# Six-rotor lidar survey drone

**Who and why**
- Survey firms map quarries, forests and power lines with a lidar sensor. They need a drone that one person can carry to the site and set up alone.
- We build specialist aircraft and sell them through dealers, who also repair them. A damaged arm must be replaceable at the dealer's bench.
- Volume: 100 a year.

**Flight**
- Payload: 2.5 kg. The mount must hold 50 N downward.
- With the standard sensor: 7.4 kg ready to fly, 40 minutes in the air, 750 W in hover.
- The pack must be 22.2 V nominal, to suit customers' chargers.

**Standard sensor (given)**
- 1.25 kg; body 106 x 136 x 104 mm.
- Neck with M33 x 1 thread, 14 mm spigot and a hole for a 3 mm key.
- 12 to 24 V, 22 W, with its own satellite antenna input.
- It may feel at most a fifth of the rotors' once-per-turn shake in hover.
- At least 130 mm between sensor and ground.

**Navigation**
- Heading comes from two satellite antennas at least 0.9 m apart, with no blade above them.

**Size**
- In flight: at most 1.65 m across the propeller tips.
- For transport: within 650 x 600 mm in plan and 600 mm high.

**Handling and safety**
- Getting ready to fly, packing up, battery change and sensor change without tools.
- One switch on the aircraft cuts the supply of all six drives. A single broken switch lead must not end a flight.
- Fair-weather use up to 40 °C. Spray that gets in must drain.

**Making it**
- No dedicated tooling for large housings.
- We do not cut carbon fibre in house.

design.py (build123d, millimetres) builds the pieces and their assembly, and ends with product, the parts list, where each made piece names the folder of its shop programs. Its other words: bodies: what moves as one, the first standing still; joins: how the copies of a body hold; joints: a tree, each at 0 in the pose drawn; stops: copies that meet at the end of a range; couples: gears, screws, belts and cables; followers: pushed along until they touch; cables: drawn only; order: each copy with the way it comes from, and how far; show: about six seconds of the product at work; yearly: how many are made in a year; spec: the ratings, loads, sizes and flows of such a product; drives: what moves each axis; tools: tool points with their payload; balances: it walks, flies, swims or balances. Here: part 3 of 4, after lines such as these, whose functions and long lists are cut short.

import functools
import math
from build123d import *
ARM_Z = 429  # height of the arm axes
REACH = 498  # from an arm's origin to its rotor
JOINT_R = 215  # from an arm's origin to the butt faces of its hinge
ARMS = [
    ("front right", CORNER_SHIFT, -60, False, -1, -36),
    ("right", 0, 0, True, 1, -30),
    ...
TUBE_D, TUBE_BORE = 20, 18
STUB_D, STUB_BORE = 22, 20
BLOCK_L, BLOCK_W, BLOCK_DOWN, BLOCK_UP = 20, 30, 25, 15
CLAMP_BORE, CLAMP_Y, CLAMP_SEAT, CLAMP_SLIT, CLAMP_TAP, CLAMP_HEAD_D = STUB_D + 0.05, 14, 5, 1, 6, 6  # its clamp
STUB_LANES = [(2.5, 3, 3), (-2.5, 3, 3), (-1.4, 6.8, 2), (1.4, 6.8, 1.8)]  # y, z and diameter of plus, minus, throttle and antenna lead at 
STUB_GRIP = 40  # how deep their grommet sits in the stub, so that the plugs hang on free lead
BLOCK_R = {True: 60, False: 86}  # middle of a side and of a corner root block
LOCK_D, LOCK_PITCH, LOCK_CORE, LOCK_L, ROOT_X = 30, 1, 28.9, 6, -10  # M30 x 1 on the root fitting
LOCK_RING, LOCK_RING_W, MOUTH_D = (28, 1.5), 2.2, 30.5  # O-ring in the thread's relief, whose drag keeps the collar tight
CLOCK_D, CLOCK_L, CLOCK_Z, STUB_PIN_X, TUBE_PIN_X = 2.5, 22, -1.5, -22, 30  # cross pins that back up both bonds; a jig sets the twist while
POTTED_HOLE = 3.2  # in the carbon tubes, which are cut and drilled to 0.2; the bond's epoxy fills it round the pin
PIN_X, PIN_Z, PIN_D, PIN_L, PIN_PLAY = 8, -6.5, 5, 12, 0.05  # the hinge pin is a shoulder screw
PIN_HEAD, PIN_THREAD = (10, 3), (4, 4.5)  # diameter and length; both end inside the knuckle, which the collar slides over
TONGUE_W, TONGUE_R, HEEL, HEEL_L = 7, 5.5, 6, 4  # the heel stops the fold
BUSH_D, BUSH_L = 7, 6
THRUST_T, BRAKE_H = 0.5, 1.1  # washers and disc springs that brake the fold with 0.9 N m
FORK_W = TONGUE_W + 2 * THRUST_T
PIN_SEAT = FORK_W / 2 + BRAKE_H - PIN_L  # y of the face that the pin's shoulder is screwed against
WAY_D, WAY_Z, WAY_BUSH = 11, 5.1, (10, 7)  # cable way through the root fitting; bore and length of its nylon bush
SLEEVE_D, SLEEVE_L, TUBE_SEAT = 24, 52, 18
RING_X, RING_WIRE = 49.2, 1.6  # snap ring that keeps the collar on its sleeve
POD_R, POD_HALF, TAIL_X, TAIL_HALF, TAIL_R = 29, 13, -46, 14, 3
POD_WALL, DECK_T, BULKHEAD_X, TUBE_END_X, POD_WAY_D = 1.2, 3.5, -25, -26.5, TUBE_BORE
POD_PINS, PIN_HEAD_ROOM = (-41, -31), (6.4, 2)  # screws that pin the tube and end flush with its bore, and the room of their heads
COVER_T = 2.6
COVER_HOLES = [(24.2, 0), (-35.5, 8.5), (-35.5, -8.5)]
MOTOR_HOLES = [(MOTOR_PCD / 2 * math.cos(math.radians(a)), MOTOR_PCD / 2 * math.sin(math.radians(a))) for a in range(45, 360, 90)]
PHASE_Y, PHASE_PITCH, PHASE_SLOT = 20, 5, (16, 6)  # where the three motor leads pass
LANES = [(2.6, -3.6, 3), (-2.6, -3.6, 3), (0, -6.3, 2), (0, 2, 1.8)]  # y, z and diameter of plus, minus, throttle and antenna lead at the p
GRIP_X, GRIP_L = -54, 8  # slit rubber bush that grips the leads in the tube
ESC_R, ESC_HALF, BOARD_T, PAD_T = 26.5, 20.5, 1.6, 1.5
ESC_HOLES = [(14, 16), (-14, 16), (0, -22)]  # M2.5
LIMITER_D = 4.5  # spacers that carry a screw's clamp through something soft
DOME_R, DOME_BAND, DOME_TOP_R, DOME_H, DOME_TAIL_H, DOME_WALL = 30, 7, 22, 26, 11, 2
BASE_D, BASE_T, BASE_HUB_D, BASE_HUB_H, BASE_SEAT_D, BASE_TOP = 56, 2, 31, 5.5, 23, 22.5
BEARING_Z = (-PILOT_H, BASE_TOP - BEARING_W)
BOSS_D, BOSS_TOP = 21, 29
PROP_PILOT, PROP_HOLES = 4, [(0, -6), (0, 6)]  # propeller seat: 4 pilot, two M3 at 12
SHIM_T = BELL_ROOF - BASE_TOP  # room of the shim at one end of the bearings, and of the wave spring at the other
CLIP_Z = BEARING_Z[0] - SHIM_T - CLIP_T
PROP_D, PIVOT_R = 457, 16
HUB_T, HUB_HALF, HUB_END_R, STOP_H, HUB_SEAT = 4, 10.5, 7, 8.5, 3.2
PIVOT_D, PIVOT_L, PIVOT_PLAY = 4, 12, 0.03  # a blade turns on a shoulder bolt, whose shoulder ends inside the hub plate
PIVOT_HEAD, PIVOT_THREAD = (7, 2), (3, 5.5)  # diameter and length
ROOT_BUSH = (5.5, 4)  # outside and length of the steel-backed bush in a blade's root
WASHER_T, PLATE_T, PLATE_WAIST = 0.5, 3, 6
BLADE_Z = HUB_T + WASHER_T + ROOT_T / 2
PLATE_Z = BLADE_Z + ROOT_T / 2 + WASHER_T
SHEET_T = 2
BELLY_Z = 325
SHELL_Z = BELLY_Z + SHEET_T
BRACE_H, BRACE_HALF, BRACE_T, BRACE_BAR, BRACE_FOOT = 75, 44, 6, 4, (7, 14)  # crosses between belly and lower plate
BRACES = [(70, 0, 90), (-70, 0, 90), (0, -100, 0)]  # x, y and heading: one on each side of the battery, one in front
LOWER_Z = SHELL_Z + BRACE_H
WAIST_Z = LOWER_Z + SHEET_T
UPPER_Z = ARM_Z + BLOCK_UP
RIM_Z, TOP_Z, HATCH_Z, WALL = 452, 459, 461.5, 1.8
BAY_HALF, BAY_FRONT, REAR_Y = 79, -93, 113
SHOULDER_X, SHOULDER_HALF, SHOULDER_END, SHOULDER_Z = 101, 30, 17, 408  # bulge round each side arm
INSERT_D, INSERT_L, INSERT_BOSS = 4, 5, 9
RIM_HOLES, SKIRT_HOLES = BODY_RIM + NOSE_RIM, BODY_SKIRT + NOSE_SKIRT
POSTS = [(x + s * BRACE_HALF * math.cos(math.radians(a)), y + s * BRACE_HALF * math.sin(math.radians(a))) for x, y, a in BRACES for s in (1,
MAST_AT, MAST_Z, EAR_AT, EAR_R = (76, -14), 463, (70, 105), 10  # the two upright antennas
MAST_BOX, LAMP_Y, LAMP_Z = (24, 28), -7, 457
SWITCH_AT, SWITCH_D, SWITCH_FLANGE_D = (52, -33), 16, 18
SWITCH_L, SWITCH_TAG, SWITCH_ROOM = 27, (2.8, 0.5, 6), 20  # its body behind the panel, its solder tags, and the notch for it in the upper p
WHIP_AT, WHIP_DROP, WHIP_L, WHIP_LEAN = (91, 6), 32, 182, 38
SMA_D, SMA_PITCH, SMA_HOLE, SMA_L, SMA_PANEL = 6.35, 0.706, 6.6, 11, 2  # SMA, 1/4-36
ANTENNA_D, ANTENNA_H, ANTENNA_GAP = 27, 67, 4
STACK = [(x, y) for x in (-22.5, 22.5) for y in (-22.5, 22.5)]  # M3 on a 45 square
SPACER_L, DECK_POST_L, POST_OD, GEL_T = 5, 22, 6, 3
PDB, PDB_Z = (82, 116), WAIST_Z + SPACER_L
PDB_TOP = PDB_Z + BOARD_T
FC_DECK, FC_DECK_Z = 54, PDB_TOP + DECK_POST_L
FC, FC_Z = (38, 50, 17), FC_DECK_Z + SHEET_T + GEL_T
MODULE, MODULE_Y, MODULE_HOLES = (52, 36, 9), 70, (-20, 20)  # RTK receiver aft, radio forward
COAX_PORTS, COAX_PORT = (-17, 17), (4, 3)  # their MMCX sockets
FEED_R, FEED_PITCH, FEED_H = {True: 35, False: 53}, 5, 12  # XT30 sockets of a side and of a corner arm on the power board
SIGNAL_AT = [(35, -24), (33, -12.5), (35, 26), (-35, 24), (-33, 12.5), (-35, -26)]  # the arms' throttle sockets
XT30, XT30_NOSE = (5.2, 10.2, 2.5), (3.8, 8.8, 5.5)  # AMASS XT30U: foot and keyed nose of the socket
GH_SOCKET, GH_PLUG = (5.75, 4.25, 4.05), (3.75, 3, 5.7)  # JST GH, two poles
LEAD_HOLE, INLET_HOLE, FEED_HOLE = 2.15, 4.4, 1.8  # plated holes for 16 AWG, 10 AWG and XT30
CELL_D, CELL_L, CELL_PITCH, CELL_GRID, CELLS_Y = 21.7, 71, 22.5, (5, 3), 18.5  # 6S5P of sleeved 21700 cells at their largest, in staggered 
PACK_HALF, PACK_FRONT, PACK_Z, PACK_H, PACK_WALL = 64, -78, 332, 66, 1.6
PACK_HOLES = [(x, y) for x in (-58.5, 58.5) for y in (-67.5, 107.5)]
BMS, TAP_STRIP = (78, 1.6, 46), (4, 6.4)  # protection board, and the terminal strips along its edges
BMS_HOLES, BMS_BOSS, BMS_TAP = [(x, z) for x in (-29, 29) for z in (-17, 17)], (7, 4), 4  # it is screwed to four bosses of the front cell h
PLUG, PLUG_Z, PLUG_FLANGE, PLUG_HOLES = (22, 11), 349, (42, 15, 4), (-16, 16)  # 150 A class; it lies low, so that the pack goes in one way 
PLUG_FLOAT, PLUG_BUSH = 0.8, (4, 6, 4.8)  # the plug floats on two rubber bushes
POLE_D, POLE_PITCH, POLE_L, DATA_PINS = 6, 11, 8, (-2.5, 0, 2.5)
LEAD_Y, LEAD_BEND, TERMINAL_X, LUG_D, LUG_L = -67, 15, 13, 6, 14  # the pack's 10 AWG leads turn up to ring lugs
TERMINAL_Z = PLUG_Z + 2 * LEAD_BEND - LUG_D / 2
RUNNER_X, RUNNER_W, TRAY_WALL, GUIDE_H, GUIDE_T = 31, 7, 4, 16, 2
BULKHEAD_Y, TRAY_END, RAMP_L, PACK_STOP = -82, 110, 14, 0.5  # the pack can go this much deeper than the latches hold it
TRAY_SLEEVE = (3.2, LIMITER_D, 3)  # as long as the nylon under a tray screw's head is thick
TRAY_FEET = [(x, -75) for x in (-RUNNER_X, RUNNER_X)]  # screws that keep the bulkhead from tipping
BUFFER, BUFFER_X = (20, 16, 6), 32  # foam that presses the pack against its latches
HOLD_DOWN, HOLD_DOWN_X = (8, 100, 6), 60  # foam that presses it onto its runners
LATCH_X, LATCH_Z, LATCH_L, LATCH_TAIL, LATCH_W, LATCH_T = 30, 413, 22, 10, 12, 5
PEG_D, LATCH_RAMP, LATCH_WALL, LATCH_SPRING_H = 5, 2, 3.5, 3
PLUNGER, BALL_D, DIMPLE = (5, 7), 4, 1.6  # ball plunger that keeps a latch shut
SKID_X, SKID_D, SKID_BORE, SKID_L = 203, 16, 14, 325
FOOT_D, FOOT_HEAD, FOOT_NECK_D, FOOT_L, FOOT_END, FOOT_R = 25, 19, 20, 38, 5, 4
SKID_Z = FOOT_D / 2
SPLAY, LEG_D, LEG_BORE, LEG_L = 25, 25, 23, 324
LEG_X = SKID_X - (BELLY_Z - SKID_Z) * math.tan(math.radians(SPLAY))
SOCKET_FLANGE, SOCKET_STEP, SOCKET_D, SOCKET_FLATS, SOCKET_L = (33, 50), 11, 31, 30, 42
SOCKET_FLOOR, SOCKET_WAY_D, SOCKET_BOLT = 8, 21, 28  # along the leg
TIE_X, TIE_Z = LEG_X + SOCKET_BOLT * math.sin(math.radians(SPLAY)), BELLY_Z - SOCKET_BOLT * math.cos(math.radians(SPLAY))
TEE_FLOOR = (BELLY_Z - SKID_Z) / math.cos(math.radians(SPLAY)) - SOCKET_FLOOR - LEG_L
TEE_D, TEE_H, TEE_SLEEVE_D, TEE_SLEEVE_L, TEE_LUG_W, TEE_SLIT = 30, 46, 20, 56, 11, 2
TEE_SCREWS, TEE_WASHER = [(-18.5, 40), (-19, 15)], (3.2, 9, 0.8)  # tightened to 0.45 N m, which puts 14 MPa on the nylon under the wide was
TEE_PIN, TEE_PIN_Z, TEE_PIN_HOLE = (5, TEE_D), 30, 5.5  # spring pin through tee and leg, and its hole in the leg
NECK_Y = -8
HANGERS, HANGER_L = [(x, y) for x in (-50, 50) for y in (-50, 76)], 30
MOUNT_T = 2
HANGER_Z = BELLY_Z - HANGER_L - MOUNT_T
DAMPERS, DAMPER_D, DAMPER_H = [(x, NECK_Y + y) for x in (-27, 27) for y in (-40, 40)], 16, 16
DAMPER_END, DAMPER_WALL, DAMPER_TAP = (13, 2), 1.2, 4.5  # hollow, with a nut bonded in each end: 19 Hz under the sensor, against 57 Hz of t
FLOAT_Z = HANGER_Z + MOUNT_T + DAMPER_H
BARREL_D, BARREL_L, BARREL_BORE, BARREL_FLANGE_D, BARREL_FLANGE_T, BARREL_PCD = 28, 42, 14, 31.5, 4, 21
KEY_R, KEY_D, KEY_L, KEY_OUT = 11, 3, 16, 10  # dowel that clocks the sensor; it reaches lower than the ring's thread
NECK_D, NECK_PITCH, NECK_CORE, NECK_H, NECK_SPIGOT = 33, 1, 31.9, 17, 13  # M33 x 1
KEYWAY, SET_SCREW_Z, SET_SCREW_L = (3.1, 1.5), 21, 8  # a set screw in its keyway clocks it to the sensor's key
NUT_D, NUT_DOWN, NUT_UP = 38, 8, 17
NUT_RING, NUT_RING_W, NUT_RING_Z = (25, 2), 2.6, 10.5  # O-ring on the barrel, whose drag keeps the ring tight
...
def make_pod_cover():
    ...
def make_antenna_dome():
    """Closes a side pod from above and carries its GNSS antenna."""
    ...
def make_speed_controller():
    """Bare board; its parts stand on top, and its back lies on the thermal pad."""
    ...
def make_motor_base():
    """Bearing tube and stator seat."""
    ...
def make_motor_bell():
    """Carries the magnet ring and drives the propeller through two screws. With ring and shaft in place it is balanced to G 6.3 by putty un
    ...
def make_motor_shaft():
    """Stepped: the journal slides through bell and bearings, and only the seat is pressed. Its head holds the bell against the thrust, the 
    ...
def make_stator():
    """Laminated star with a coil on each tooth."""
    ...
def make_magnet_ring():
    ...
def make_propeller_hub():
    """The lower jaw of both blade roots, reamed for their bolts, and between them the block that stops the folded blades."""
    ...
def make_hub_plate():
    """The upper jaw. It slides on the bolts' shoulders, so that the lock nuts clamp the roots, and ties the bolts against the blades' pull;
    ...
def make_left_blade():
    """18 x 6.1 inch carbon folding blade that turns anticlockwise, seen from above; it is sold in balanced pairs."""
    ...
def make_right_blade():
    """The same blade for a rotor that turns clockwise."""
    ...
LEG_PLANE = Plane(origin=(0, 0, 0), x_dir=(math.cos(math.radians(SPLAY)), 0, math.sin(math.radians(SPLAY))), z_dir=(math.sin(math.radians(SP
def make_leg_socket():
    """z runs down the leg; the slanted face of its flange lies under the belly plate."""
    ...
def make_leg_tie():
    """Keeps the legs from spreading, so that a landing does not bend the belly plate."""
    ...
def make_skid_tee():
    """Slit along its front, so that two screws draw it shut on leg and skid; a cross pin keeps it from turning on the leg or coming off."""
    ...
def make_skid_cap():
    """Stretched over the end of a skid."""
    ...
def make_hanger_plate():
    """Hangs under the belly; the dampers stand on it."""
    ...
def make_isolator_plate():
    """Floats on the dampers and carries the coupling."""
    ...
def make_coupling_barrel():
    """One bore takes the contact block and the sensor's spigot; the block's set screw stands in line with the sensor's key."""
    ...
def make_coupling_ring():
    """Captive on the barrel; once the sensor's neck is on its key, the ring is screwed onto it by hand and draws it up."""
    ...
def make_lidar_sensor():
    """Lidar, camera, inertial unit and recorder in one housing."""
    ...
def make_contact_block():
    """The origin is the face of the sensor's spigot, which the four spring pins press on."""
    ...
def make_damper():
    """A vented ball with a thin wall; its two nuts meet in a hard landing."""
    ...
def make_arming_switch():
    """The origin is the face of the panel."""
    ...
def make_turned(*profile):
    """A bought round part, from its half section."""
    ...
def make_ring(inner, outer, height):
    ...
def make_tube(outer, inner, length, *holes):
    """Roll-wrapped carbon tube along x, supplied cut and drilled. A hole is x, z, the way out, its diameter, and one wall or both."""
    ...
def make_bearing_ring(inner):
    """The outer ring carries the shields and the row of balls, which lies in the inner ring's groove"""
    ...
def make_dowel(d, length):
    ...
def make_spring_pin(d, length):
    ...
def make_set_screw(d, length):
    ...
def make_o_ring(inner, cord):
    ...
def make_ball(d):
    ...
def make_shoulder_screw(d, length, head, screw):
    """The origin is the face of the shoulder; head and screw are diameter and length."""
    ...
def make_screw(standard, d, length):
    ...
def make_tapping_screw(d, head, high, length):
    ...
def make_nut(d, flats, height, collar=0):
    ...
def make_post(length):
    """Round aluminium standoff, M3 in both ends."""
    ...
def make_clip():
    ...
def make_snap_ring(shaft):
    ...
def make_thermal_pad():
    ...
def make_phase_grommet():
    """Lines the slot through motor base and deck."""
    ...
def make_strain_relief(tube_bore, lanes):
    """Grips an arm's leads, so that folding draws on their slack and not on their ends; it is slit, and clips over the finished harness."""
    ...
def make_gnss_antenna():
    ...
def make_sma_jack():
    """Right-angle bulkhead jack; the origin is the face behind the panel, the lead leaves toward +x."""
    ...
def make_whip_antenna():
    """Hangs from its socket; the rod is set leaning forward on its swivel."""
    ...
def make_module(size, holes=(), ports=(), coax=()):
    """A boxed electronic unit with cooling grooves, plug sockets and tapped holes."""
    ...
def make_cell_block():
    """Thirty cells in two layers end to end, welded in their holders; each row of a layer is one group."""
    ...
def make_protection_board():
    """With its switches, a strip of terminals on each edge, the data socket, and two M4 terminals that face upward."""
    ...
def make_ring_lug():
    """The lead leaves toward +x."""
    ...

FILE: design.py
def make_battery_plug():
    """Panel plug along y, its flange's seat at y = 0."""
    face = Plane.XZ.offset(BULKHEAD_Y - TRAY_WALL - PACK_FRONT + PACK_STOP)
    with BuildPart() as part:
        with BuildSketch(Plane.XZ):
            RectangleRounded(*PLUG_FLANGE[:2], 3)
        extrude(amount=PLUG_BUSH[2])
        with BuildSketch(face):
            RectangleRounded(*PLUG, 2)
        extrude(amount=face.origin.Y)
        with Locations(face):
            with GridLocations(POLE_PITCH, 0, 2, 1):
                Cylinder(POLE_D / 2, POLE_L, align=DOWN)
            chamfer(part.edges().group_by(Axis.Y)[-1], 1.2)
            with Locations(*[(0, z) for z in DATA_PINS]):
                Cylinder(0.5, POLE_L / 2, align=DOWN)
        bore(Plane.XZ.offset(PLUG_BUSH[2]), [(x, 0) for x in PLUG_HOLES], *PLUG_BUSH[1:])
    return part.part


def make_battery_socket():
    """Panel socket along y, its flange's seat at y = 0. Its live contacts lie deep, and its leads leave sideways."""
    face = Plane.XZ.offset(TRAY_WALL)
    with BuildPart() as part:
        with BuildSketch(Plane.XZ):
            RectangleRounded(*PLUG_FLANGE[:2], 3)
        extrude(amount=-PLUG_FLANGE[2])
        with BuildSketch(face):
            RectangleRounded(*PLUG, 2)
        extrude(amount=PACK_FRONT - LEAD_Y - 3)
        bore(face, [(s * POLE_PITCH / 2, 0) for s in (1, -1)], POLE_D, POLE_L + 1)
        bore(face, [(0, z) for z in DATA_PINS], 1, POLE_L / 2 + 1)
        bore(face, [(x, 0) for x in PLUG_HOLES], 3, TRAY_WALL + PLUG_FLANGE[2])
    return part.part


def xt30_nose():
    """Two corners are cut off, so that the plug goes on one way only."""
    with BuildSketch(level(XT30[2])) as sketch:
        Rectangle(*XT30_NOSE[:2])
        chamfer(sketch.vertices().group_by(Axis.Y)[0], 1.2)
    return sketch.sketch


def make_feed_socket():
    with BuildPart() as part:
        Box(*XT30, align=UP)
        extrude(xt30_nose(), XT30_NOSE[2])
        with GridLocations(0, FEED_PITCH, 1, 2):
            Cylinder(FEED_HOLE / 2 - 0.1, BOARD_T + 0.6, align=DOWN)
    return part.part


def make_feed_plug():
    with BuildPart() as part:
        with Locations((0, 0, XT30[2])):
            Box(*XT30[:2], FEED_H - XT30[2], align=UP)
        extrude(xt30_nose(), XT30_NOSE[2], mode=Mode.SUBTRACT)
    return part.part


def make_throttle_socket():
    with BuildPart() as part:
        Box(*GH_SOCKET, align=UP)
        with Locations((0, 0, 1)):
            Box(*GH_PLUG, align=UP, mode=Mode.SUBTRACT)
    return part.part


def make_pad(x, y, z):
    with BuildPart() as part:
        Box(x, y, z, align=UP)
    return part.part


# ================================================================ where everything stands
ARM_AT = [Location((x, 0, ARM_Z), (0, 0, heading)) for _, x, heading, *_ in ARMS]
BLOCK_AT = [at * Pos(BLOCK_R[arm[3]], 0, 0) for at, arm in zip(ARM_AT, ARMS)]
HINGE_AT = [at * Pos(JOINT_R, 0, 0) for at in ARM_AT]
POD_AT = [at * Pos(REACH, 0, 0) * Rot(180 * arm[3], 0, 0) for at, arm in zip(ARM_AT, ARMS)]
MOTOR_AT = [at * Pos(0, 0, POD_HALF) for at in POD_AT]
ROTOR_AT = [at * Rot(0, 0, (arm[5] - arm[2]) * (-1 if arm[3] else 1)) for at, arm in zip(MOTOR_AT, ARMS)]
HUB_AT = [at * Pos(0, 0, BOSS_TOP) for at in ROTOR_AT]
PIVOT_AT = [[at * Rot(0, 0, turn) * Pos(PIVOT_R, 0, 0) for turn in (0, 180)] for at in HUB_AT]
BLADE_AT = [[at * Pos(0, 0, BLADE_Z) * Rot(180 * arm[3], 0, 0) for at in pair] for pair, arm in zip(PIVOT_AT, ARMS)]
LID_AT = [at * Pos(0, 0, -POD_HALF) * Rot(180, 0, 0) for at in POD_AT]
ESC_AT = [at * Pos(0, 0, POD_HALF - DECK_T - PAD_T) * Rot(180, 0, 0) for at in POD_AT]
SIDE = [k for k, arm in enumerate(ARMS) if arm[3]]
CORNER = [k for k, arm in enumerate(ARMS) if not arm[3]]
LEFT_HAND = [k for k, arm in enumerate(ARMS) if arm[4] > 0]
RIGHT_HAND = [k for k, arm in enumerate(ARMS) if arm[4] < 0]
SOCKET_AT = [Rot(0, 0, turn) * Pos(LEG_X, 0, BELLY_Z) for turn in (0, 180)]
LEG_AT = [at * Rot(0, 90 - SPLAY, 0) for at in SOCKET_AT]
TEE_AT = [Location((s * SKID_X, 0, SKID_Z), (0, -s * SPLAY, 0)) for s in (1, -1)]
LATCH_AT = [Location((s * LATCH_X, REAR_Y, LATCH_Z), (-90, 0, 0)) for s in (1, -1)]
JACK_AT = [Location((*MAST_AT, MAST_Z - SMA_PANEL), (0, 0, 180)), Location((*EAR_AT, TOP_Z - SMA_PANEL), (0, 0, 0)), Location((*WHIP_AT, SHOULDER_Z + SMA_PANEL), (180, 0, 150))]
NECK_AT = Pos(0, NECK_Y, NECK_Z)
INLINE = Location(INLINE_AT, (180 - INLINE_LEAN, 0, 0))
OVER = Rot(180, 0, 0)
STUB_FROM = {side: r - BLOCK_L / 2 for side, r in BLOCK_R.items()}
TUBE_L = REACH + TUBE_END_X - JOINT_R - TUBE_SEAT
PLUG_Y, SOCKET_Y = BULKHEAD_Y - TRAY_WALL, PACK_FRONT + TRAY_WALL
PLUG_SCREW_AT = [Location((x, PLUG_Y, PLUG_Z), (90, 0, 0)) for x in PLUG_HOLES]
LUG_AT = [Location((s * TERMINAL_X, LEAD_Y, TERMINAL_Z), (0, 0, 90 - 90 * s)) for s in (1, -1)]
DETENT_AT = [at * Pos(0, -LATCH_TAIL, 0) for at in LATCH_AT]
BRACE_AT = [Location((x, y, SHELL_Z + BRACE_H / 2), (0, 0, heading)) * Rot(90, 0, 0) * Pos(0, 0, -BRACE_T / 2) for x, y, heading in BRACES]
FEED_AT = [at * Pos(FEED_R[arm[3]], 0, PDB_TOP - ARM_Z) for at, arm in zip(ARM_AT, ARMS)]
on_pin = lambda y: Location((PIN_X, y, PIN_Z), (-90, 0, 0))
on_lug = lambda side, y, z: Location((side * TEE_LUG_W / 2, y, z), (0, side * 90, 0))
across_arm = lambda x: Location((x, -CLOCK_L / 2, CLOCK_Z), (-90, 0, 0))
# The shim takes the thrust and the spring lies at the other end: an upright rotor pulls on its clip, a hanging one pushes on its bell
SHIM_Z = {False: BEARING_Z[0] - SHIM_T, True: BASE_TOP}
CELLS_TOP = CELLS_Z + CELLS_H / 2
GELS = [(x, y) for x in (-13, 13) for y in (-18, 18)]
MODULE_Z = UPPER_Z + SHEET_T

if __name__ == "__main__":
    root_block, root_fitting, sleeve, collar, pod = make_root_block(), make_root_fitting(), make_arm_sleeve(), make_lock_collar(), make_motor_pod()

    pod_cover, dome, controller, thermal_pad, gnss_antenna = make_pod_cover(), make_antenna_dome(), make_speed_controller(), make_thermal_pad(), make_gnss_antenna()
    base, bell, shaft, stator, magnets = make_motor_base(), make_motor_bell(), make_motor_shaft(), make_stator(), make_magnet_ring()
    hub, hub_plate, left_blade, right_blade = make_propeller_hub(), make_hub_plate(), make_left_blade(), make_right_blade()
    phase_grommet, strain_relief, stub_grommet = make_phase_grommet(), make_strain_relief(TUBE_BORE, LANES), make_strain_relief(STUB_BORE, STUB_LANES)
    liner, way_bush = make_tube_liner(), make_ring(WAY_BUSH[0], WAY_D, WAY_BUSH[1])
    socket, tee, cap, latch = make_leg_socket(), make_skid_tee(), make_skid_cap(), make_battery_latch()
    side_stub, corner_stub = (make_tube(STUB_D, STUB_BORE, JOINT_R + ROOT_X - STUB_FROM[side], (BLOCK_L / 2, 0, (0, 0, 1), 3.1, 1),
                                        (JOINT_R + STUB_PIN_X - STUB_FROM[side], CLOCK_Z, (0, 1, 0), POTTED_HOLE, 2)) for side in (True, False))
    arm_tube = make_tube(TUBE_D, TUBE_BORE, TUBE_L, (TUBE_PIN_X - TUBE_SEAT, CLOCK_Z, (0, 1, 0), POTTED_HOLE, 2), *[(TUBE_L + x - TUBE_END_X, 0, (0, 0, 1), THREAD[3][2], 2) for x in POD_PINS])
    leg_tube = make_tube(LEG_D, LEG_BORE, LEG_L, (SOCKET_BOLT - SOCKET_FLOOR, 0, (0, 1, 0), 4.1, 2), (LEG_L + TEE_FLOOR - TEE_PIN_Z, 0, (0, 0, 1), TEE_PIN_HOLE, 2))
    skid_tube = make_tube(SKID_D, SKID_BORE, SKID_L)
    button4, button5, button6, button8, button10, button16 = (make_screw("ISO7380", 3, length) for length in (4, 5, 6, 8, 10, 16))
    cap6, cap8, cap10, cap18 = (make_screw("ISO4762", 3, length) for length in (6, 8, 10, 18))
    sunk6, sunk8, small6, lug_screw = make_screw("ISO10642", 3, 6), make_screw("ISO10642", 3, 8), make_screw("ISO4762", 2.5, 6), make_screw("ISO7380", 4, 8)
    controller_spacer, tray_sleeve = make_ring(2.7, LIMITER_D, PAD_T), make_ring(*TRAY_SLEEVE)
    leg_screw, leg_bolt = make_screw("ISO7380", 4, 10), make_screw("ISO4762", 4, 40)
    lid_screw = make_tapping_screw(2.9, 5.6, 2.2, 9.5)
    nut3, nut4, sma_nut = make_nut(3, 5.5, 2.4, 1.6), make_nut(4, 7, 3.2, 1.8), make_nut(SMA_D, 8, 2)
    insert, short_insert = (make_turned((1.5, 0), (INSERT_D / 2, 0), (INSERT_D / 2, -length), (1.5, -length)) for length in (INSERT_L, TRAY_WALL))
    pin, bush, clock_pin = make_shoulder_screw(PIN_D, PIN_L, PIN_HEAD, PIN_THREAD), make_ring(PIN_D + 0.04, BUSH_D, BUSH_L), make_dowel(CLOCK_D, CLOCK_L)
    thrust_washer, hinge_spring, lock_ring = make_ring(PIN_D + 0.1, PIN_HEAD[0], THRUST_T), make_ring(PIN_D + 0.2, PIN_HEAD[0], BRAKE_H), make_o_ring(*LOCK_RING)
    inner_ring, outer_ring = make_bearing_ring(True), make_bearing_ring(False)
    shim, preload, clip, snap_ring = make_ring(6.1, 8.8, SHIM_T), make_ring(6.1, 8.8, SHIM_T), make_clip(), make_snap_ring(SLEEVE_D)
    blade_bolt, blade_bush = make_shoulder_screw(PIVOT_D - PIVOT_PLAY, PIVOT_L, PIVOT_HEAD, PIVOT_THREAD), make_ring(PIVOT_D, *ROOT_BUSH)
    blade_washer, latch_spring = make_ring(PIVOT_D + 0.1, 2 * HUB_END_R, WASHER_T), make_ring(4.3, 7, LATCH_SPRING_H)
    tee_washer, tee_pin, damper = make_ring(*TEE_WASHER), make_spring_pin(*TEE_PIN), make_damper()
    latch_screw, plug_screw = make_shoulder_screw(4, LATCH_T + LATCH_SPRING_H, (7, 3), (3, INSERT_L)), make_shoulder_screw(4, PLUG_BUSH[2] + 0.2, (7, 3), (3, TRAY_WALL))
    plunger = make_turned((0, -PLUNGER[1]), (PLUNGER[0] / 2, -PLUNGER[1]), (PLUNGER[0] / 2, 0), (BALL_D / 2 + 0.05, 0), (BALL_D / 2 + 0.05, -BALL_D - 0.1), (0, -BALL_D - 0.1))
    ball, plug_bush, lug, buffer, hold_down = make_ball(BALL_D), make_ring(*PLUG_BUSH), make_ring_lug(), make_pad(*BUFFER), make_pad(*HOLD_DOWN)
    feed_socket, feed_plug, throttle_socket, throttle_plug = make_feed_socket(), make_feed_plug(), make_throttle_socket(), make_pad(*GH_PLUG)
    brace, hanger_post, deck_post, spacer, gel = make_frame_brace(), make_post(HANGER_L), make_post(DECK_POST_L), make_ring(3.2, 6, SPACER_L), make_pad(10, 10, GEL_T)
    jack, grip = make_sma_jack(), SMA_L - SMA_PANEL - ANTENNA_GAP
    antenna = make_turned((SMA_D / 2, 0), (ANTENNA_D / 2 - 0.5, 0), (ANTENNA_D / 2 + 0.5, 1), (ANTENNA_D / 2 + 0.5, 17), (ANTENNA_D / 2 - 0.5, 19), (ANTENNA_D / 2 - 0.7, ANTENNA_H - 2), (ANTENNA_D / 2 - 2.5, ANTENNA_H), (0, ANTENNA_H), (0, grip), (SMA_D / 2, grip))
    lamp = make_turned((0, 0), (2.9, 0), (2.9, 1), (2.5, 1), (2.5, 4), (1.5, 5), (0, 5.3))
    inline_plug = make_turned((0, 0), (2.5, 0), (INLINE_D / 2, 5), (INLINE_D / 2, INLINE_L - 9), (2.5, INLINE_L), (0, INLINE_L))
    lead_plug = make_turned((0, -5), (SMA_D / 2, -5), (SMA_D / 2, 0), (4.8, 0), (4.8, 8), (4, 9), (4, 22), (2.2, 34), (0, 34))
    grommet = make_turned((1.6, -1.5), (4, -1.5), (5, -0.5), (5, 0), (LOOP_HOLE / 2, 0), (LOOP_HOLE / 2, SHEET_T), (5.5, SHEET_T), (5.5, SHEET_T + 1.5), (1.6, SHEET_T + 1.5))
    module = make_module(MODULE, MODULE_HOLES, [(0, -MODULE[1] / 2)], COAX_PORTS)
    cell_pad = make_pad(90, 4, PACK_Z + PACK_RIM - CELLS_TOP)
    assembly = Compound(children=[
        Pos(0, 0, 0) * make_body_shell(),  # Body shell-1
        Pos(0, 0, 0) * make_nose_shell(),  # Nose shell-1
        Pos(0, 0, 0) * make_top_cover(),  # Top cover-1
        Pos(0, 0, LOWER_Z) * make_lower_plate(),  # Lower plate-1
        Pos(0, 0, UPPER_Z) * make_upper_plate(),  # Upper plate-1
        Pos(0, 0, BELLY_Z) * make_belly_plate(),  # Belly plate-1
        *[at * root_block for at in BLOCK_AT],  # Root block
        *[Pos(x, y, LOWER_Z) * OVER * button8 for x, y in BLOCK_SCREWS],  # Lower block screw
        *[Pos(x, y, MODULE_Z) * button8 for x, y in BLOCK_SCREWS],  # Upper block screw
        *[Pos(x, y, MODULE_Z) * button8 for x, y in STUB_SCREWS],  # Stub screw
        *[at * Pos(0, CLAMP_Y, CLAMP_SEAT) * cap10 for at in BLOCK_AT],  # Clamp screw
        *[at * brace for at in BRACE_AT],  # Frame brace
        *[Pos(x, y, WAIST_Z) * button8 for x, y in POSTS],  # Upper post screw
        *[Pos(x, y, BELLY_Z) * OVER * button8 for x, y in POSTS],  # Lower post screw
        *[Pos(x, y, RIM_Z) * insert for x, y in RIM_HOLES],  # Rim insert
        *[Pos(x, y, SHELL_Z) * OVER * insert for x, y in SKIRT_HOLES],  # Skirt insert
        *[at * insert for at in LATCH_AT],  # Latch insert
        *[Pos(x, y, RIM_Z + 3) * button8 for x, y in RIM_HOLES],  # Cover screw
        *[Pos(x, y, BELLY_Z) * OVER * button8 for x, y in SKIRT_HOLES],  # Skirt screw
        Pos(0, 0, PDB_Z) * make_power_board(),  # Power board-1
        *[at * feed_socket for at in FEED_AT],  # Feed socket
        *[at * feed_plug for at in FEED_AT],  # Feed plug
        *[Pos(x, y, PDB_TOP) * throttle_socket for x, y in SIGNAL_AT],  # Throttle socket
        *[Pos(x, y, PDB_TOP + 1) * throttle_plug for x, y in SIGNAL_AT],  # Throttle plug
        *[Pos(x, y, WAIST_Z) * spacer for x, y in STACK],  # Board spacer
        *[Pos(x, y, PDB_TOP) * deck_post for x, y in STACK],  # Deck post
        *[Pos(x, y, LOWER_Z) * OVER * button16 for x, y in STACK],  # Board screw
        Pos(0, 0, FC_DECK_Z) * make_controller_deck(),  # Controller deck-1
        *[Pos(x, y, FC_DECK_Z + SHEET_T) * button8 for x, y in STACK],  # Deck screw
        *[Pos(x, y, FC_DECK_Z + SHEET_T) * gel for x, y in GELS],  # Gel pad
        Pos(0, 0, FC_Z) * make_module(FC, ports=[(x, s * FC[1] / 2) for x in (-10, 0, 10) for s in (1, -1)]),  # Flight controller-1
        Pos(0, MODULE_Y, MODULE_Z) * module,  # RTK receiver-1
        Location((0, -MODULE_Y, MODULE_Z), (0, 0, 180)) * module,  # Radio-1
        *[Pos(x, y, UPPER_Z) * OVER * button6 for x, y in MODULE_SCREWS],  # Module screw
        *[at * jack for at in JACK_AT],  # Antenna jack
        *[at * Pos(0, 0, SMA_PANEL) * sma_nut for at in JACK_AT],  # Jack nut
        *[at * Pos(0, 0, SMA_PANEL + ANTENNA_GAP) * antenna for at in JACK_AT[:2]],  # Top antenna
        Pos(*WHIP_AT, SHOULDER_Z - ANTENNA_GAP) * make_whip_antenna(),  # Whip antenna-1
        Pos(*SWITCH_AT, TOP_Z) * make_arming_switch(),  # Arming switch-1
        Pos(*SWITCH_AT, TOP_Z - WALL) * OVER * make_nut(SWITCH_D, 19, 3),  # Switch nut-1
        Location((MAST_AT[0] + MAST_BOX[0] / 2 - 3, LAMP_Y, LAMP_Z), (0, 90, 0)) * lamp,  # Status lamp-1
        Pos(0, 0, SHELL_Z) * make_battery_tray(),  # Battery tray-1
        *[Pos(x, y, SHELL_Z) * OVER * short_insert for x, y in TRAY_FEET],  # Foot insert
        *[Pos(x, y, BELLY_Z) * OVER * button6 for x, y in TRAY_FEET],  # Foot screw
        *[Location((s * BUFFER_X, BULKHEAD_Y, PLUG_Z), (-90, 0, 0)) * buffer for s in (1, -1)],  # Battery buffer
        *[Pos(s * HOLD_DOWN_X, 0, LOWER_Z) * OVER * hold_down for s in (1, -1)],  # Battery pad
        Pos(0, PLUG_Y, PLUG_Z) * make_battery_plug(),  # Battery plug-1
        *[at * short_insert for at in PLUG_SCREW_AT],  # Plug insert
        *[at * plug_bush for at in PLUG_SCREW_AT],  # Plug bush
        *[at * plug_screw for at in PLUG_SCREW_AT],  # Plug screw
        Pos(0, 0, PACK_Z) * make_battery_case(),  # Battery case-1
        Pos(0, 0, PACK_Z + PACK_RIM) * make_battery_lid(),  # Battery lid-1
        *[Pos(x, y, PACK_Z + PACK_H - 3) * lid_screw for x, y in PACK_HOLES],  # Battery screw
        Pos(0, CELLS_Y, CELLS_Z) * make_cell_block(),  # Cell block-1
        *[Pos(0, CELLS_Y + s * (CELLS_L / 2 - 2), CELLS_TOP) * cell_pad for s in (1, -1)],  # Cell pad
        Pos(0, BMS_BACK, CELLS_Z) * make_protection_board(),  # Protection board-1
        *[Location((x, BMS_BACK - BMS[1], CELLS_Z + z), (90, 0, 0)) * button5 for x, z in BMS_HOLES],  # Protection screw
        *[at * lug for at in LUG_AT],  # Ring lug
        *[at * Pos(0, 0, 1) * lug_screw for at in LUG_AT],  # Lug screw
        Pos(0, SOCKET_Y, PLUG_Z) * make_battery_socket(),  # Battery socket-1
        *[Location((x, PACK_FRONT, PLUG_Z), (90, 0, 0)) * sunk8 for x in PLUG_HOLES],  # Socket screw
        *[at * latch for at in LATCH_AT],  # Battery latch
        *[at * Pos(0, 0, LATCH_T) * latch_spring for at in LATCH_AT],  # Latch spring
        *[at * latch_screw for at in LATCH_AT],  # Latch screw
        *[at * plunger for at in DETENT_AT],  # Detent plunger
        *[at * Pos(0, 0, DIMPLE - BALL_D / math.sqrt(2)) * ball for at in DETENT_AT],  # Detent ball
        *[ARM_AT[k] * Pos(STUB_FROM[True], 0, 0) * side_stub for k in SIDE],  # Side stub
        *[ARM_AT[k] * Pos(STUB_FROM[False], 0, 0) * corner_stub for k in CORNER],  # Corner stub
        *[at * Pos(STUB_GRIP - BLOCK_L / 2, 0, 0) * stub_grommet for at in BLOCK_AT],  # Stub grommet
        *[at * root_fitting for at in HINGE_AT],  # Root fitting
        *[at * across_arm(STUB_PIN_X) * clock_pin for at in HINGE_AT],  # Stub pin
        *[at * Location((-LOCK_L - LOCK_RING_W / 2, 0, 0), (0, 90, 0)) * lock_ring for at in HINGE_AT],  # Collar O-ring
        *[at * Location((-LEAD_IN, 0, WAY_Z), (0, -90, 0)) * way_bush for at in HINGE_AT],  # Cable bush
        *[at * on_pin(-BUSH_L / 2) * bush for at in HINGE_AT],  # Hinge bush
        *[at * on_pin(y) * thrust_washer for at in HINGE_AT for y in (-FORK_W / 2, TONGUE_W / 2)],  # Hinge washer
        *[at * on_pin(FORK_W / 2) * hinge_spring for at in HINGE_AT],  # Hinge spring
        *[at * on_pin(PIN_SEAT) * pin for at in HINGE_AT],  # Hinge pin
        *[at * sleeve for at in HINGE_AT],  # Arm sleeve
        *[at * collar for at in HINGE_AT],  # Lock collar
        *[at * Pos(RING_X, 0, 0) * snap_ring for at in HINGE_AT],  # Snap ring
        *[at * liner for at in HINGE_AT],  # Tube liner
        *[at * Pos(TUBE_SEAT, 0, 0) * arm_tube for at in HINGE_AT],  # Arm tube
        *[at * across_arm(TUBE_PIN_X) * clock_pin for at in HINGE_AT],  # Tube pin
        *[at * Pos(GRIP_X, 0, 0) * strain_relief for at in POD_AT],  # Strain relief
        *[at * pod for at in POD_AT],  # Motor pod
        *[at * Pos(x, 0, 0) * button4 for at in LID_AT for x in POD_PINS],  # Tube screw
        *[at * Pos(x, y, POD_HALF - DECK_T) * OVER * sunk8 for at in POD_AT for x, y in MOTOR_HOLES],  # Motor screw
        *[at * Pos(0, 0, POD_HALF - DECK_T - PAD_T) * thermal_pad for at in POD_AT],  # Thermal pad
        *[at * Pos(x, y, POD_HALF - DECK_T - PAD_T) * controller_spacer for at in POD_AT for x, y in ESC_HOLES],  # Controller spacer
        *[at * controller for at in ESC_AT],  # Speed controller
        *[at * Pos(x, y, BOARD_T) * small6 for at in ESC_AT for x, y in flipped(ESC_HOLES)],  # Controller screw
        *[LID_AT[k] * pod_cover for k in CORNER],  # Pod cover
        *[LID_AT[k] * Pos(x, y, COVER_T) * sunk6 for k in CORNER for x, y in COVER_HOLES],  # Pod cover screw
        *[LID_AT[k] * dome for k in SIDE],  # Antenna dome
        *[LID_AT[k] * Pos(x, y, COVER_T) * cap6 for k in SIDE for x, y in COVER_HOLES],  # Dome screw
        *[LID_AT[k] * Pos(0, 0, DOME_H) * gnss_antenna for k in SIDE],  # GNSS antenna
        *[LID_AT[k] * Pos(x, y, DOME_H - 2.5) * OVER * small6 for k in SIDE for x, y in CAP_HOLES],  # Antenna screw
        *[at * base for at in MOTOR_AT],  # Motor base
        *[at * Pos(0, PHASE_Y, BASE_T) * phase_grommet for at in MOTOR_AT],  # Phase grommet
        *[at * stator for at in MOTOR_AT],  # Stator
        *[at * Pos(0, 0, z) * outer_ring for at in MOTOR_AT for z in BEARING_Z],  # Bearing outer ring
        *[at * Pos(0, 0, z) * inner_ring for at in MOTOR_AT for z in BEARING_Z],  # Bearing inner ring
        *[at * bell for at in ROTOR_AT],  # Motor bell
        *[at * magnets for at in ROTOR_AT],  # Magnet ring
        *[at * shaft for at in ROTOR_AT],  # Motor shaft
        *[at * Pos(0, 0, SHIM_Z[arm[3]]) * shim for at, arm in zip(ROTOR_AT, ARMS)],  # Shaft shim
        *[at * Pos(0, 0, SHIM_Z[not arm[3]]) * preload for at, arm in zip(ROTOR_AT, ARMS)],  # Preload washer
        *[at * Pos(0, 0, CLIP_Z) * clip for at in ROTOR_AT],  # Shaft clip
        *[at * hub for at in HUB_AT],  # Propeller hub
        *[at * Pos(x, y, HUB_SEAT) * cap8 for at in HUB_AT for x, y in PROP_HOLES],  # Hub screw
        *[at * Pos(0, 0, PIVOT_L) * OVER * blade_bolt for pair in PIVOT_AT for at in pair],  # Blade bolt
        *[at * Pos(0, 0, z) * blade_washer for pair in PIVOT_AT for z in (HUB_T, PLATE_Z - WASHER_T) for at in pair],  # Blade washer
        *[at * left_blade for k in LEFT_HAND for at in BLADE_AT[k]],  # Left blade
        *[at * right_blade for k in RIGHT_HAND for at in BLADE_AT[k]],  # Right blade
        *[at * Pos(0, 0, BLADE_Z - ROOT_BUSH[1] / 2) * blade_bush for pair in PIVOT_AT for at in pair],  # Blade bush
        *[at * Pos(0, 0, PLATE_Z) * hub_plate for at in HUB_AT],  # Hub plate
        *[at * Pos(0, 0, PLATE_Z + PLATE_T) * nut3 for pair in PIVOT_AT for at in pair],  # Blade nut
        *[at * LEG_PLANE.location * socket for at in SOCKET_AT],  # Leg socket
        *[Pos(x, y, SHELL_Z) * leg_screw for x, y in LEG_SCREWS],  # Leg screw
        *[at * Pos(SOCKET_FLOOR, 0, 0) * leg_tube for at in LEG_AT],  # Leg
        Location((0, SOCKET_FLATS / 2, TIE_Z), (-90, 0, 0)) * make_leg_tie(),  # Leg tie-1
        *[Location((s * TIE_X, SOCKET_FLATS / 2 + SHEET_T, TIE_Z), (-90, 0, 0)) * leg_bolt for s in (1, -1)],  # Leg bolt
        *[Location((s * TIE_X, -SOCKET_FLATS / 2, TIE_Z), (90, 0, 0)) * nut4 for s in (1, -1)],  # Leg nut
        *[at * tee for at in TEE_AT],  # Skid tee
        *[at * Location((-TEE_PIN[1] / 2, 0, TEE_PIN_Z), (0, 90, 0)) * tee_pin for at in TEE_AT],  # Tee pin
        *[at * on_lug(side, y, z) * tee_washer for at in TEE_AT for side in (1, -1) for y, z in TEE_SCREWS],  # Tee washer
        *[at * on_lug(1, y, z) * Pos(0, 0, TEE_WASHER[2]) * cap18 for at in TEE_AT for y, z in TEE_SCREWS],  # Tee screw
        *[at * on_lug(-1, y, z) * Pos(0, 0, TEE_WASHER[2]) * nut3 for at in TEE_AT for y, z in TEE_SCREWS],  # Tee nut
        *[at * Location((0, -SKID_L / 2, 0), (0, 0, 90)) * skid_tube for at in TEE_AT],  # Skid
        *[at * Location((0, s * (SKID_L / 2 + FOOT_END), 0), (90 * s, 0, 0)) * cap for at in TEE_AT for s in (1, -1)],  # Skid cap
        *[Pos(x, y, BELLY_Z - HANGER_L) * hanger_post for x, y in HANGERS],  # Hanger post
        *[Pos(x, y, SHELL_Z) * tray_sleeve for x, y in HANGERS],  # Tray sleeve
        *[Pos(x, y, SHELL_Z + TRAY_SLEEVE[2]) * button10 for x, y in HANGERS],  # Tray screw
        Pos(0, 0, HANGER_Z) * make_hanger_plate(),  # Hanger plate-1
        *[Pos(x, y, HANGER_Z) * OVER * button8 for x, y in HANGERS],  # Hanger screw
        *[Pos(x, y, FLOAT_Z - DAMPER_H) * damper for x, y in DAMPERS],  # Damper
        *[Pos(x, y, HANGER_Z) * OVER * button6 for x, y in DAMPERS],  # Lower damper screw
        Pos(0, NECK_Y, FLOAT_Z) * make_isolator_plate(),  # Isolator plate-1
        *[Pos(x, y, FLOAT_Z + MOUNT_T) * button6 for x, y in DAMPERS],  # Upper damper screw
        NECK_AT * make_coupling_barrel(),  # Coupling barrel-1
        *[Pos(x, NECK_Y + y, FLOAT_Z + MOUNT_T) * button8 for x, y in BARREL_HOLES],  # Barrel screw
        NECK_AT * Pos(KEY_R, 0, -KEY_OUT) * make_dowel(KEY_D, KEY_L),  # Coupling key-1
        NECK_AT * Pos(0, 0, NECK_SPIGOT) * make_contact_block(),  # Contact block-1
        NECK_AT * Location((BARREL_BORE / 2 - KEYWAY[1] + SET_SCREW_L, 0, SET_SCREW_Z), (0, 90, 0)) * make_set_screw(3, SET_SCREW_L),  # Contact screw-1
        NECK_AT * make_coupling_ring(),  # Coupling ring-1
        NECK_AT * Pos(0, 0, NUT_RING_Z) * make_o_ring(*NUT_RING),  # Coupling O-ring-1
        NECK_AT * Location((0, 0, NUT_CLIP_Z), (0, 90, 0)) * make_snap_ring(BARREL_D),  # Coupling clip-1
        NECK_AT * make_lidar_sensor(),  # Lidar sensor-1
        NECK_AT * Location((SENSOR[0] / 2, *SENSOR_PORT), (0, 90, 0)) * lead_plug,  # Sensor plug-1

        Pos(*LOOP_AT, BELLY_Z) * grommet,  # Grommet-1
        INLINE * inline_plug,  # Payload plug-1
    ])


# ================================================================ the product
def copies(name, count, k=0):
    """The names of the k-th set of so many copies."""
    return [f"{name}-{k * count + j + 1}" for j in range(count)]


def spot(at, *point):
    return [round(v, 3) for v in (at * Pos(*point)).position]


def way(at, *direction):
    return [round(v, 5) for v in ((at * Pos(*direction)).position - at.position).normalized()]


def stub_of(k):
    return f"Side stub-{SIDE.index(k) + 1}" if k in SIDE else f"Corner stub-{CORNER.index(k) + 1}"


def blades_of(k):
    return copies("Left blade", 2, LEFT_HAND.index(k)) if k in LEFT_HAND else copies("Right blade", 2, RIGHT_HAND.index(k))


def made(name, material, finish, **more):
    return {name: {"folder": name.lower().replace(" ", "_"), "material": material, "finish": finish, **more}}


def bought(names, what, finish=None, material=None, grams=None, **more):
    entry = {"bought": what, "finish": finish, "material": material, "grams": grams, **more}
    return {name: {key: value for key, value in entry.items() if value is not None} for name in names.split(", ")}


def thread(male, d, pitch, start, end, x=0, y=0):
    return {"male": male, "d": d, "pitch": pitch, "from": [x, y, start], "to": [x, y, end]}


def both_ends(length, depth):
    return [thread(False, 3, 0.5, 0, depth), thread(False, 3, 0.5, length, length - depth)]


def carbon(name, outer, inner, length):
    grams = round(math.pi / 4 * (outer**2 - inner**2) * length * 1.55e-3)
    return bought(name, f"roll-wrapped carbon-fibre tube {outer} x {inner}, ground outside, cut to {length:g}", "#26282d plastic", "carbon fibre", grams)


def carbon_plate(name):
    """Layers in four directions; an outside shop cuts and drills it to drawing."""
    return made(name, "carbon fibre", "#26282d plastic")


ALLOY, HARD_ALLOY, NYLON = "aluminium 6061-T6", "aluminium 7075-T6", "PA12"
BLACK, SLATE, ANODISED, STEEL = "#1b1d22 plastic", "#23272f plastic", "black anodised", "blackened steel"
SMA_GRIP = SMA_L - SMA_PANEL - ANTENNA_GAP
lock_thread = lambda male, start, end: [{"male": male, "d": LOCK_D, "pitch": LOCK_PITCH, "from": [start, 0, 0], "to": [end, 0, 0]}]
PIECES = {
    **made("Body shell", NYLON, SLATE), **made("Nose shell", NYLON, SLATE), **made("Top cover", NYLON, SLATE),
    **carbon_plate("Lower plate"), **carbon_plate("Upper plate"), **made("Controller deck", "phenolic laminate", BLACK),
    **carbon_plate("Hanger plate"), **carbon_plate("Isolator plate"), **carbon_plate("Belly plate"),
    **made("Root block", ALLOY, ANODISED), **made("Root fitting", HARD_ALLOY, ANODISED, threads=lock_thread(True, 0, -LOCK_L)), **made("Motor pod", ALLOY, ANODISED),
    **made("Arm sleeve", HARD_ALLOY, ANODISED), **made("Lock collar", ALLOY, ANODISED, threads=lock_thread(False, *COLLAR_THREAD)),
    **made("Pod cover", NYLON, BLACK), **made("Antenna dome", NYLON, SLATE),
    **made("Motor base", ALLOY, ANODISED), **made("Motor bell", ALLOY, ANODISED), **made("Motor shaft", "stainless steel 420", "stainless steel"),
    **made("Propeller hub", HARD_ALLOY, ANODISED), **made("Hub plate", HARD_ALLOY, ANODISED),
    **made("Frame brace", ALLOY, ANODISED),
    **made("Leg socket", ALLOY, ANODISED), **made("Skid tee", NYLON, BLACK), **made("Skid cap", "rubber EPDM", "black rubber"),
    **made("Coupling barrel", ALLOY, ANODISED), **made("Coupling ring", ALLOY, ANODISED, threads=[thread(False, NECK_D, NECK_PITCH, -NUT_DOWN, 1)]),
    **made("Battery tray", NYLON, BLACK), **made("Battery case", NYLON, BLACK), **made("Battery lid", NYLON, BLACK), **made("Battery latch", NYLON, BLACK),
    **made("Power board", "FR4", "green"), **made("Speed controller", "FR4", "green"), **made("Leg tie", HARD_ALLOY, ANODISED), **made("Tube liner", NYLON, BLACK),
    **carbon("Arm tube", TUBE_D, TUBE_BORE, TUBE_L), **carbon("Leg", LEG_D, LEG_BORE, LEG_L), **carbon("Skid", SKID_D, SKID_BORE, SKID_L),
    **carbon("Side stub", STUB_D, STUB_BORE, JOINT_R + ROOT_X - STUB_FROM[True]), **carbon("Corner stub", STUB_D, STUB_BORE, JOINT_R + ROOT_X - STUB_FROM[False]),
    **bought("Left blade", "carbon-fibre folding propeller blade 18 x 6.1, anticlockwise, one of a balanced pair", "#3c424d plastic", "carbon fibre", 20),
    **bought("Right blade", "carbon-fibre folding propeller blade 18 x 6.1, clockwise, one of a balanced pair", "#3c424d plastic", "carbon fibre", 20),
    # Every screw that goes into metal without a lock nut has a nylon locking patch
    **bought("Lower block screw, Upper block screw, Stub screw, Upper post screw, Lower post screw, Cover screw, Skirt screw, Deck screw, Hanger screw, Barrel screw", "ISO7380 M3x8", STEEL),
    **bought("Module screw, Foot screw, Lower damper screw, Upper damper screw", "ISO7380 M3x6", STEEL), **bought("Lug screw", "ISO7380 M4x8", "stainless steel"),
    **bought("Tray screw", "ISO7380 M3x10", "stainless steel"), **bought("Board screw", "ISO7380 M3x16", STEEL), **bought("Protection screw", "ISO7380 M3x5", STEEL),
    **bought("Dome screw", "ISO4762 M3x6", STEEL), **bought("Hub screw", "ISO4762 M3x8", STEEL), **bought("Clamp screw", "ISO4762 M3x10", STEEL),
    **bought("Tube screw", "ISO7380 M3x4", STEEL), **bought("Pod cover screw", "ISO10642 M3x6", STEEL), **bought("Tee screw", "ISO4762 M3x18", "stainless steel"),
    **bought("Motor screw, Socket screw", "ISO10642 M3x8", STEEL), **bought("Controller screw, Antenna screw", "ISO4762 M2.5x6", STEEL),
    **bought("Leg screw", "ISO7380 M4x10", STEEL), **bought("Leg bolt", "ISO4762 M4x40", "stainless steel"),
    **bought("Tee nut, Blade nut", "ISO10511 M3", "stainless steel"), **bought("Leg nut", "ISO10511 M4", "stainless steel"),
    **bought("Battery screw", "TAPPING 2.9x9.5", STEEL), **bought("Contact screw", f"ISO4026 M3x{SET_SCREW_L}", STEEL),
    **bought("Tee washer", "wide washer ISO 7093, 3.2 x 9 x 0.8", "stainless steel", "stainless steel 304", 0.35),
    **bought("Tee pin", "slotted spring pin ISO 8752, 5 x 30, free 5.4", STEEL, "stainless spring steel 301", 2.8),
    **bought("Rim insert, Skirt insert, Latch insert", "INSERT M3x5"), **bought("Foot insert, Plug insert", "INSERT M3x4"),
    **bought("Coupling key", f"ISO2338 {KEY_D}x{KEY_L}"), **bought("Stub pin, Tube pin", f"ISO2338 {CLOCK_D}x{CLOCK_L}", "stainless steel"),
    **bought("Collar O-ring", "ORING 28x1.5"), **bought("Coupling O-ring", "ORING 25x2"),
    **bought("Bearing inner ring, Bearing outer ring", "BEARING 696"), **bought("Shaft clip", "DIN6799 5"),
    **bought("Preload washer", "bearing preload wave spring 6.1 x 8.8, two turns of strip 0.12, free 1.65, 12 N at 1.0", "stainless steel", "stainless spring steel 301", 0.06),
    **bought("Hinge pin", "hardened and ground low-head shoulder screw 5 x 12, M4, thread 4.5 long", "stainless steel", "stainless steel 420", 4, threads=[thread(True, PIN_THREAD[0], 0.7, 0, -PIN_THREAD[1])]),
    **bought("Hinge spring", "two disc springs DIN 2093 A 10 in series, free 1.5, 340 N at 1.1", "stainless steel", "stainless spring steel 301", 0.45),
    **bought("Hinge washer", "bronze thrust washer 5 x 10 x 0.5", "brass", "phosphor bronze", 0.25),
    # A blade's lock nut is set until the blade folds with 0.08 N m
    **bought("Blade bolt", "hardened and ground low-head shoulder screw 4 x 12, M3", "stainless steel", "stainless steel 420", 2, threads=[thread(True, PIVOT_THREAD[0], 0.5, 0, -PIVOT_THREAD[1])]),
    **bought("Blade bush", "steel-backed PTFE plain bush 4 x 5.5 x 4", "zinc steel", "steel", 0.3),
    **bought("Blade washer", "self-lubricating thrust washer 4.1 x 14 x 0.5", BLACK, "acetal (POM)", 0.1),
    **bought("Cable bush", "thin-walled nylon bush 10 x 11 x 7", BLACK, "PA6", 0.15),
    **bought("Latch spring", "wave spring 4.3 x 7, nine turns of strip 0.3, free 3.85, 60 N at 3.0", "stainless steel", "stainless spring steel 301", 0.5),
    **bought("Detent plunger, Detent ball", "smooth-bodied spring ball plunger 5 x 7, ball 4, stroke 1, 6 to 12 N", "stainless steel", "stainless steel 304", 0.35),
    **bought("Shaft shim", "shim ring 6 x 9 x 1", "stainless steel", "stainless steel 304", 0.3),
    **bought("Snap ring", "round-wire snap ring for a 24 shaft, wire 1.6", STEEL, "stainless spring steel 301", 1.1, flexible=True),
    **bought("Coupling clip", "round-wire snap ring for a 28 shaft, wire 1.6", STEEL, "stainless spring steel 301", 1.3, flexible=True),
    **bought("Hinge bush", "steel-backed PTFE plain bush 5 x 7 x 6", "zinc steel", "steel", 0.8),
    **bought("Latch screw", "shoulder screw 4 x 8, M3", "stainless steel", "stainless steel 304", 1.9, threads=[thread(True, 3, 0.5, 0, -INSERT_L)]),
    **bought("Plug screw", "shoulder screw 4 x 5, M3", "stainless steel", "stainless steel 304", 1.5, threads=[thread(True, 3, 0.5, 0, -TRAY_WALL)]),
    **bought("Plug bush", "soft rubber bush 4 x 6 x 4.8", "black rubber", "silicone", 0.1),
    **bought("Hanger post", "round aluminium standoff M3 x 30", ANODISED, ALLOY, 2, threads=both_ends(HANGER_L, 9)),
    **bought("Deck post", "round aluminium standoff M3 x 22", ANODISED, ALLOY, 1.4, threads=both_ends(DECK_POST_L, 9)),
    **bought("Board spacer", "aluminium spacer 3.2 x 6 x 5", ANODISED, ALLOY, 0.3),
    **bought("Controller spacer", "aluminium spacer 2.7 x 4.5 x 1.5", ANODISED, ALLOY, 0.05), **bought("Tray sleeve", "aluminium spacer {} x {} x {}".format(*TRAY_SLEEVE), ANODISED, ALLOY, 0.06),
    **bought("Damper", "hollow silicone ball damper 16 x 16, 40 Shore A, 4.8 N/mm, M3 both ends", "black rubber", "silicone", 3, threads=both_ends(DAMPER_H, DAMPER_TAP)),
    **bought("Gel pad", "self-adhesive damping pad 10 x 10 x 3", "grey foam", "foam", 0.1),
    **bought("Cell pad", "self-adhesive foam strip", "grey foam", "foam", 0.1),
    **bought("Battery buffer", "self-adhesive polyurethane foam pad 20 x 16 x 6, 50 kPa", "grey foam", "foam", 0.5),
    **bought("Battery pad", "self-adhesive polyurethane foam strip 8 x 100 x 6 with a PTFE face, 50 kPa", "grey foam", "foam", 1.2),
    **bought("Thermal pad", "die-cut soft thermal pad, 3 W/mK, 1.8 mm pressed to 1.5", "#7fa6c9 rubber", "silicone", 6),
    **bought("Grommet", "cable grommet for a hole of 8, gripping a lead of 3.2", "black rubber", "rubber EPDM", 0.3),
    **bought("Phase grommet", "oval cable grommet 16 x 6, three ways", "black rubber", "silicone", 0.4),
    **bought("Strain relief", "slit multi-way cable clamp insert for a bore of 18", "black rubber", "silicone", 2),
    **bought("Stub grommet", "slit multi-way cable clamp insert for a bore of 20", "black rubber", "silicone", 2.5),
    **bought("Stator", "frameless outrunner motor 5008, 24 slots, 28 poles, 300 rpm/V, 22.2 V 500 W", "copper", "electrical steel M270-35A", 66),
    **bought("Magnet ring", "frameless outrunner motor 5008, 24 slots, 28 poles, 300 rpm/V, 22.2 V 500 W", "nickel", "steel", 28),
    **bought("Cell block", "lithium-ion block 6S5P of 21700 cells, 22.2 V 27.5 Ah, 130 A for 10 s", "#2f6fb0 plastic", "lithium-ion cells", 2170,
             threads=[{"male": False, "d": 3, "pitch": 0.5, "from": [x, -CELLS_L / 2 - BMS_BOSS[1], z], "to": [x, BMS_TAP - CELLS_L / 2 - BMS_BOSS[1], z]} for x, z in BMS_HOLES]),
    **bought("Protection board", "battery protection and balancing module 6S 150 A with thermistor, fuse and SMBus", "green", "FR4", 55,
             threads=[thread(False, 4, 0.7, TERMINAL_TOP, TERMINAL_TOP - 8, s * TERMINAL_X, LEAD_Y - BMS_BACK) for s in (1, -1)]),
    **bought("Ring lug", "crimp ring lug M4 for 10 AWG", "nickel", "copper", 1.5),
    **bought("Battery plug", "floating panel plug, two 6 mm poles of 150 A and three data pins", "yellow plastic", "PA6", 15),
    **bought("Battery socket", "anti-spark panel socket, two 6 mm poles of 150 A and three data pins", "yellow plastic", "PA6", 17,
             threads=[{"male": False, "d": 3, "pitch": 0.5, "from": [x, 0, 0], "to": [x, PLUG_FLANGE[2], 0]} for x in PLUG_HOLES]),
    **bought("Feed socket", "XT30UPB-F board socket, 2 poles, 30 A", "yellow plastic", "PA6", 1), **bought("Feed plug", "XT30U-M cable plug, 2 poles, 30 A", "yellow plastic", "PA6", 1),
    **bought("Throttle socket", "JST GH board socket, 2 poles", "white plastic", "PA6", 0.1), **bought("Throttle plug", "JST GH cable plug, 2 poles", "white plastic", "PA6", 0.1),
    **bought("Flight controller", "flight controller module with three inertial units, barometer and compass, 5 V 3 W", "orange plastic", ALLOY, 45),
    **bought("RTK receiver", "dual-antenna RTK GNSS receiver module, 5 V 1.5 W", "silver paint", ALLOY, 28, threads=[thread(False, 3, 0.5, 0, 6, x) for x in MODULE_HOLES]),
    **bought("Radio", "control and telemetry radio module, 5 km, 5 V 3 W", "#3a5a8c paint", ALLOY, 30, threads=[thread(False, 3, 0.5, 0, 6, x) for x in MODULE_HOLES]),
    **bought("GNSS antenna", "sealed GNSS helix antenna 42 x 25", BLACK, "PC", 22, threads=[thread(False, 2.5, 0.45, 0, 5, x, y) for x, y in CAP_HOLES]),
    **bought("Top antenna", "helix antenna 27 x 67, SMA", SLATE, "PC", 18, threads=[thread(False, SMA_D, SMA_PITCH, 0, SMA_GRIP)]),
    **bought("Whip antenna", "swivel whip antenna, SMA", SLATE, "TPU", 20, threads=[thread(False, SMA_D, SMA_PITCH, 0, -SMA_GRIP)]),
    **bought("Antenna jack", "SMA right-angle bulkhead jack", "brass", "brass C360", 4, threads=[thread(True, SMA_D, SMA_PITCH, SMA_L, 0)]),
    **bought("Jack nut", "SMA nut 1/4-36", "brass", "brass C360", 0.4, threads=[thread(False, SMA_D, SMA_PITCH, 0, 2)]),
    **bought("Sensor plug", "SMA plug with boot", BLACK, "brass C360", 5, threads=[thread(True, SMA_D, SMA_PITCH, 0, -5)]),
    **bought("Arming switch", "sealed latching push switch M16, two poles with gold contacts, 30 V 2 A", "stainless steel", "stainless steel 304", 16, threads=[thread(True, SWITCH_D, 1, 0, -SWITCH_L / 2)]),
    **bought("Switch nut", "panel nut M16 x 1", "nickel", "brass C360", 2.5, threads=[thread(False, SWITCH_D, 1, 0, 3)]),
    **bought("Status lamp", "blue LED 5 mm with resistor, 5 V", "#19a8ff plastic", "PC", 0.3),
    **bought("Payload plug", "sealed inline cable connector, mated pair, 4 poles, 5 A", BLACK, "TPU", 8),
    **bought("Contact block", "spring-contact connector insert with keyway, 4 poles, 5 A, pins of 2 stroke pressed in by 1", BLACK, "PBT-GF30", 3),
    **bought("Lidar sensor", "survey lidar with 26 MP camera and inertial unit, 12 V 22 W", "#d2cbc4 paint", ALLOY, 1250,
             threads=[thread(True, NECK_D, NECK_PITCH, 0, -NUT_DOWN - 1),
                      {"male": False, "d": SMA_D, "pitch": SMA_PITCH, "from": [SENSOR[0] / 2, *SENSOR_PORT], "to": [SENSOR[0] / 2 - 5, *SENSOR_PORT]}]),
}

BODIES = {"frame": [], "coupling ring": ["Coupling ring-1"], "sensor": ["Lidar sensor-1", "Sensor plug-1"],
          "battery": ["Battery case-1", "Battery lid-1", "Cell block-1", "Protection board-1", "Battery socket-1", *copies("Battery screw", 4), *copies("Protection screw", 4),
                      *[copy for piece in ("Socket screw", "Cell pad", "Ring lug", "Lug screw") for copy in copies(piece, 2)]]}
NOSE_INSERTS = ["Rim insert-6", "Skirt insert-5", "Skirt insert-6"]
JOINS = [
    # The inserts are knurled, and melted in with a hot tip
    *[[name, "Body shell-1", "press"] for name in copies("Rim insert", 5) + copies("Skirt insert", 4) + copies("Latch insert", 2)],
    *[[name, "Body shell-1", "glue"] for name in copies("Detent plunger", 2)],
    *[[name, "Battery tray-1", "press"] for name in copies("Foot insert", 2) + copies("Plug insert", 2)],
    *[[name, "Nose shell-1", "press"] for name in NOSE_INSERTS],
    *[[name, other, "glue"] for name in copies("Gel pad", 4) for other in ("Controller deck-1", "Flight controller-1")],
    *[[name, "Cell block-1", "glue"] for name in copies("Cell pad", 2)],
    *[[name, "Battery tray-1", "glue"] for name in copies("Battery buffer", 2)], *[[name, "Lower plate-1", "glue"] for name in copies("Battery pad", 2)],
    *[[name, "Battery plug-1", "press"] for name in copies("Plug bush", 2)],
    *[join for kind in ("Feed", "Throttle") for plug, socket in zip(copies(f"{kind} plug", 6), copies(f"{kind} socket", 6))
      for join in ([socket, "Power board-1", "solder"], [plug, socket, "press"])],
    *[[f"Skid tee-{n}", f"{tube}-{n}", "clamp"] for n in (1, 2) for tube in ("Leg", "Skid")], *[[f"Tee pin-{n}", f"Skid tee-{n}", "press"] for n in (1, 2)],
    *[[name, f"Skid-{k + 1}", "press"] for k in (0, 1) for name in copies("Skid cap", 2, k)],
    ["Status lamp-1", "Top cover-1", "glue"], ["Grommet-1", "Belly plate-1", "snap"],
    ["Coupling key-1", "Coupling barrel-1", "press"], ["Coupling clip-1", "Coupling barrel-1", "snap"],
]
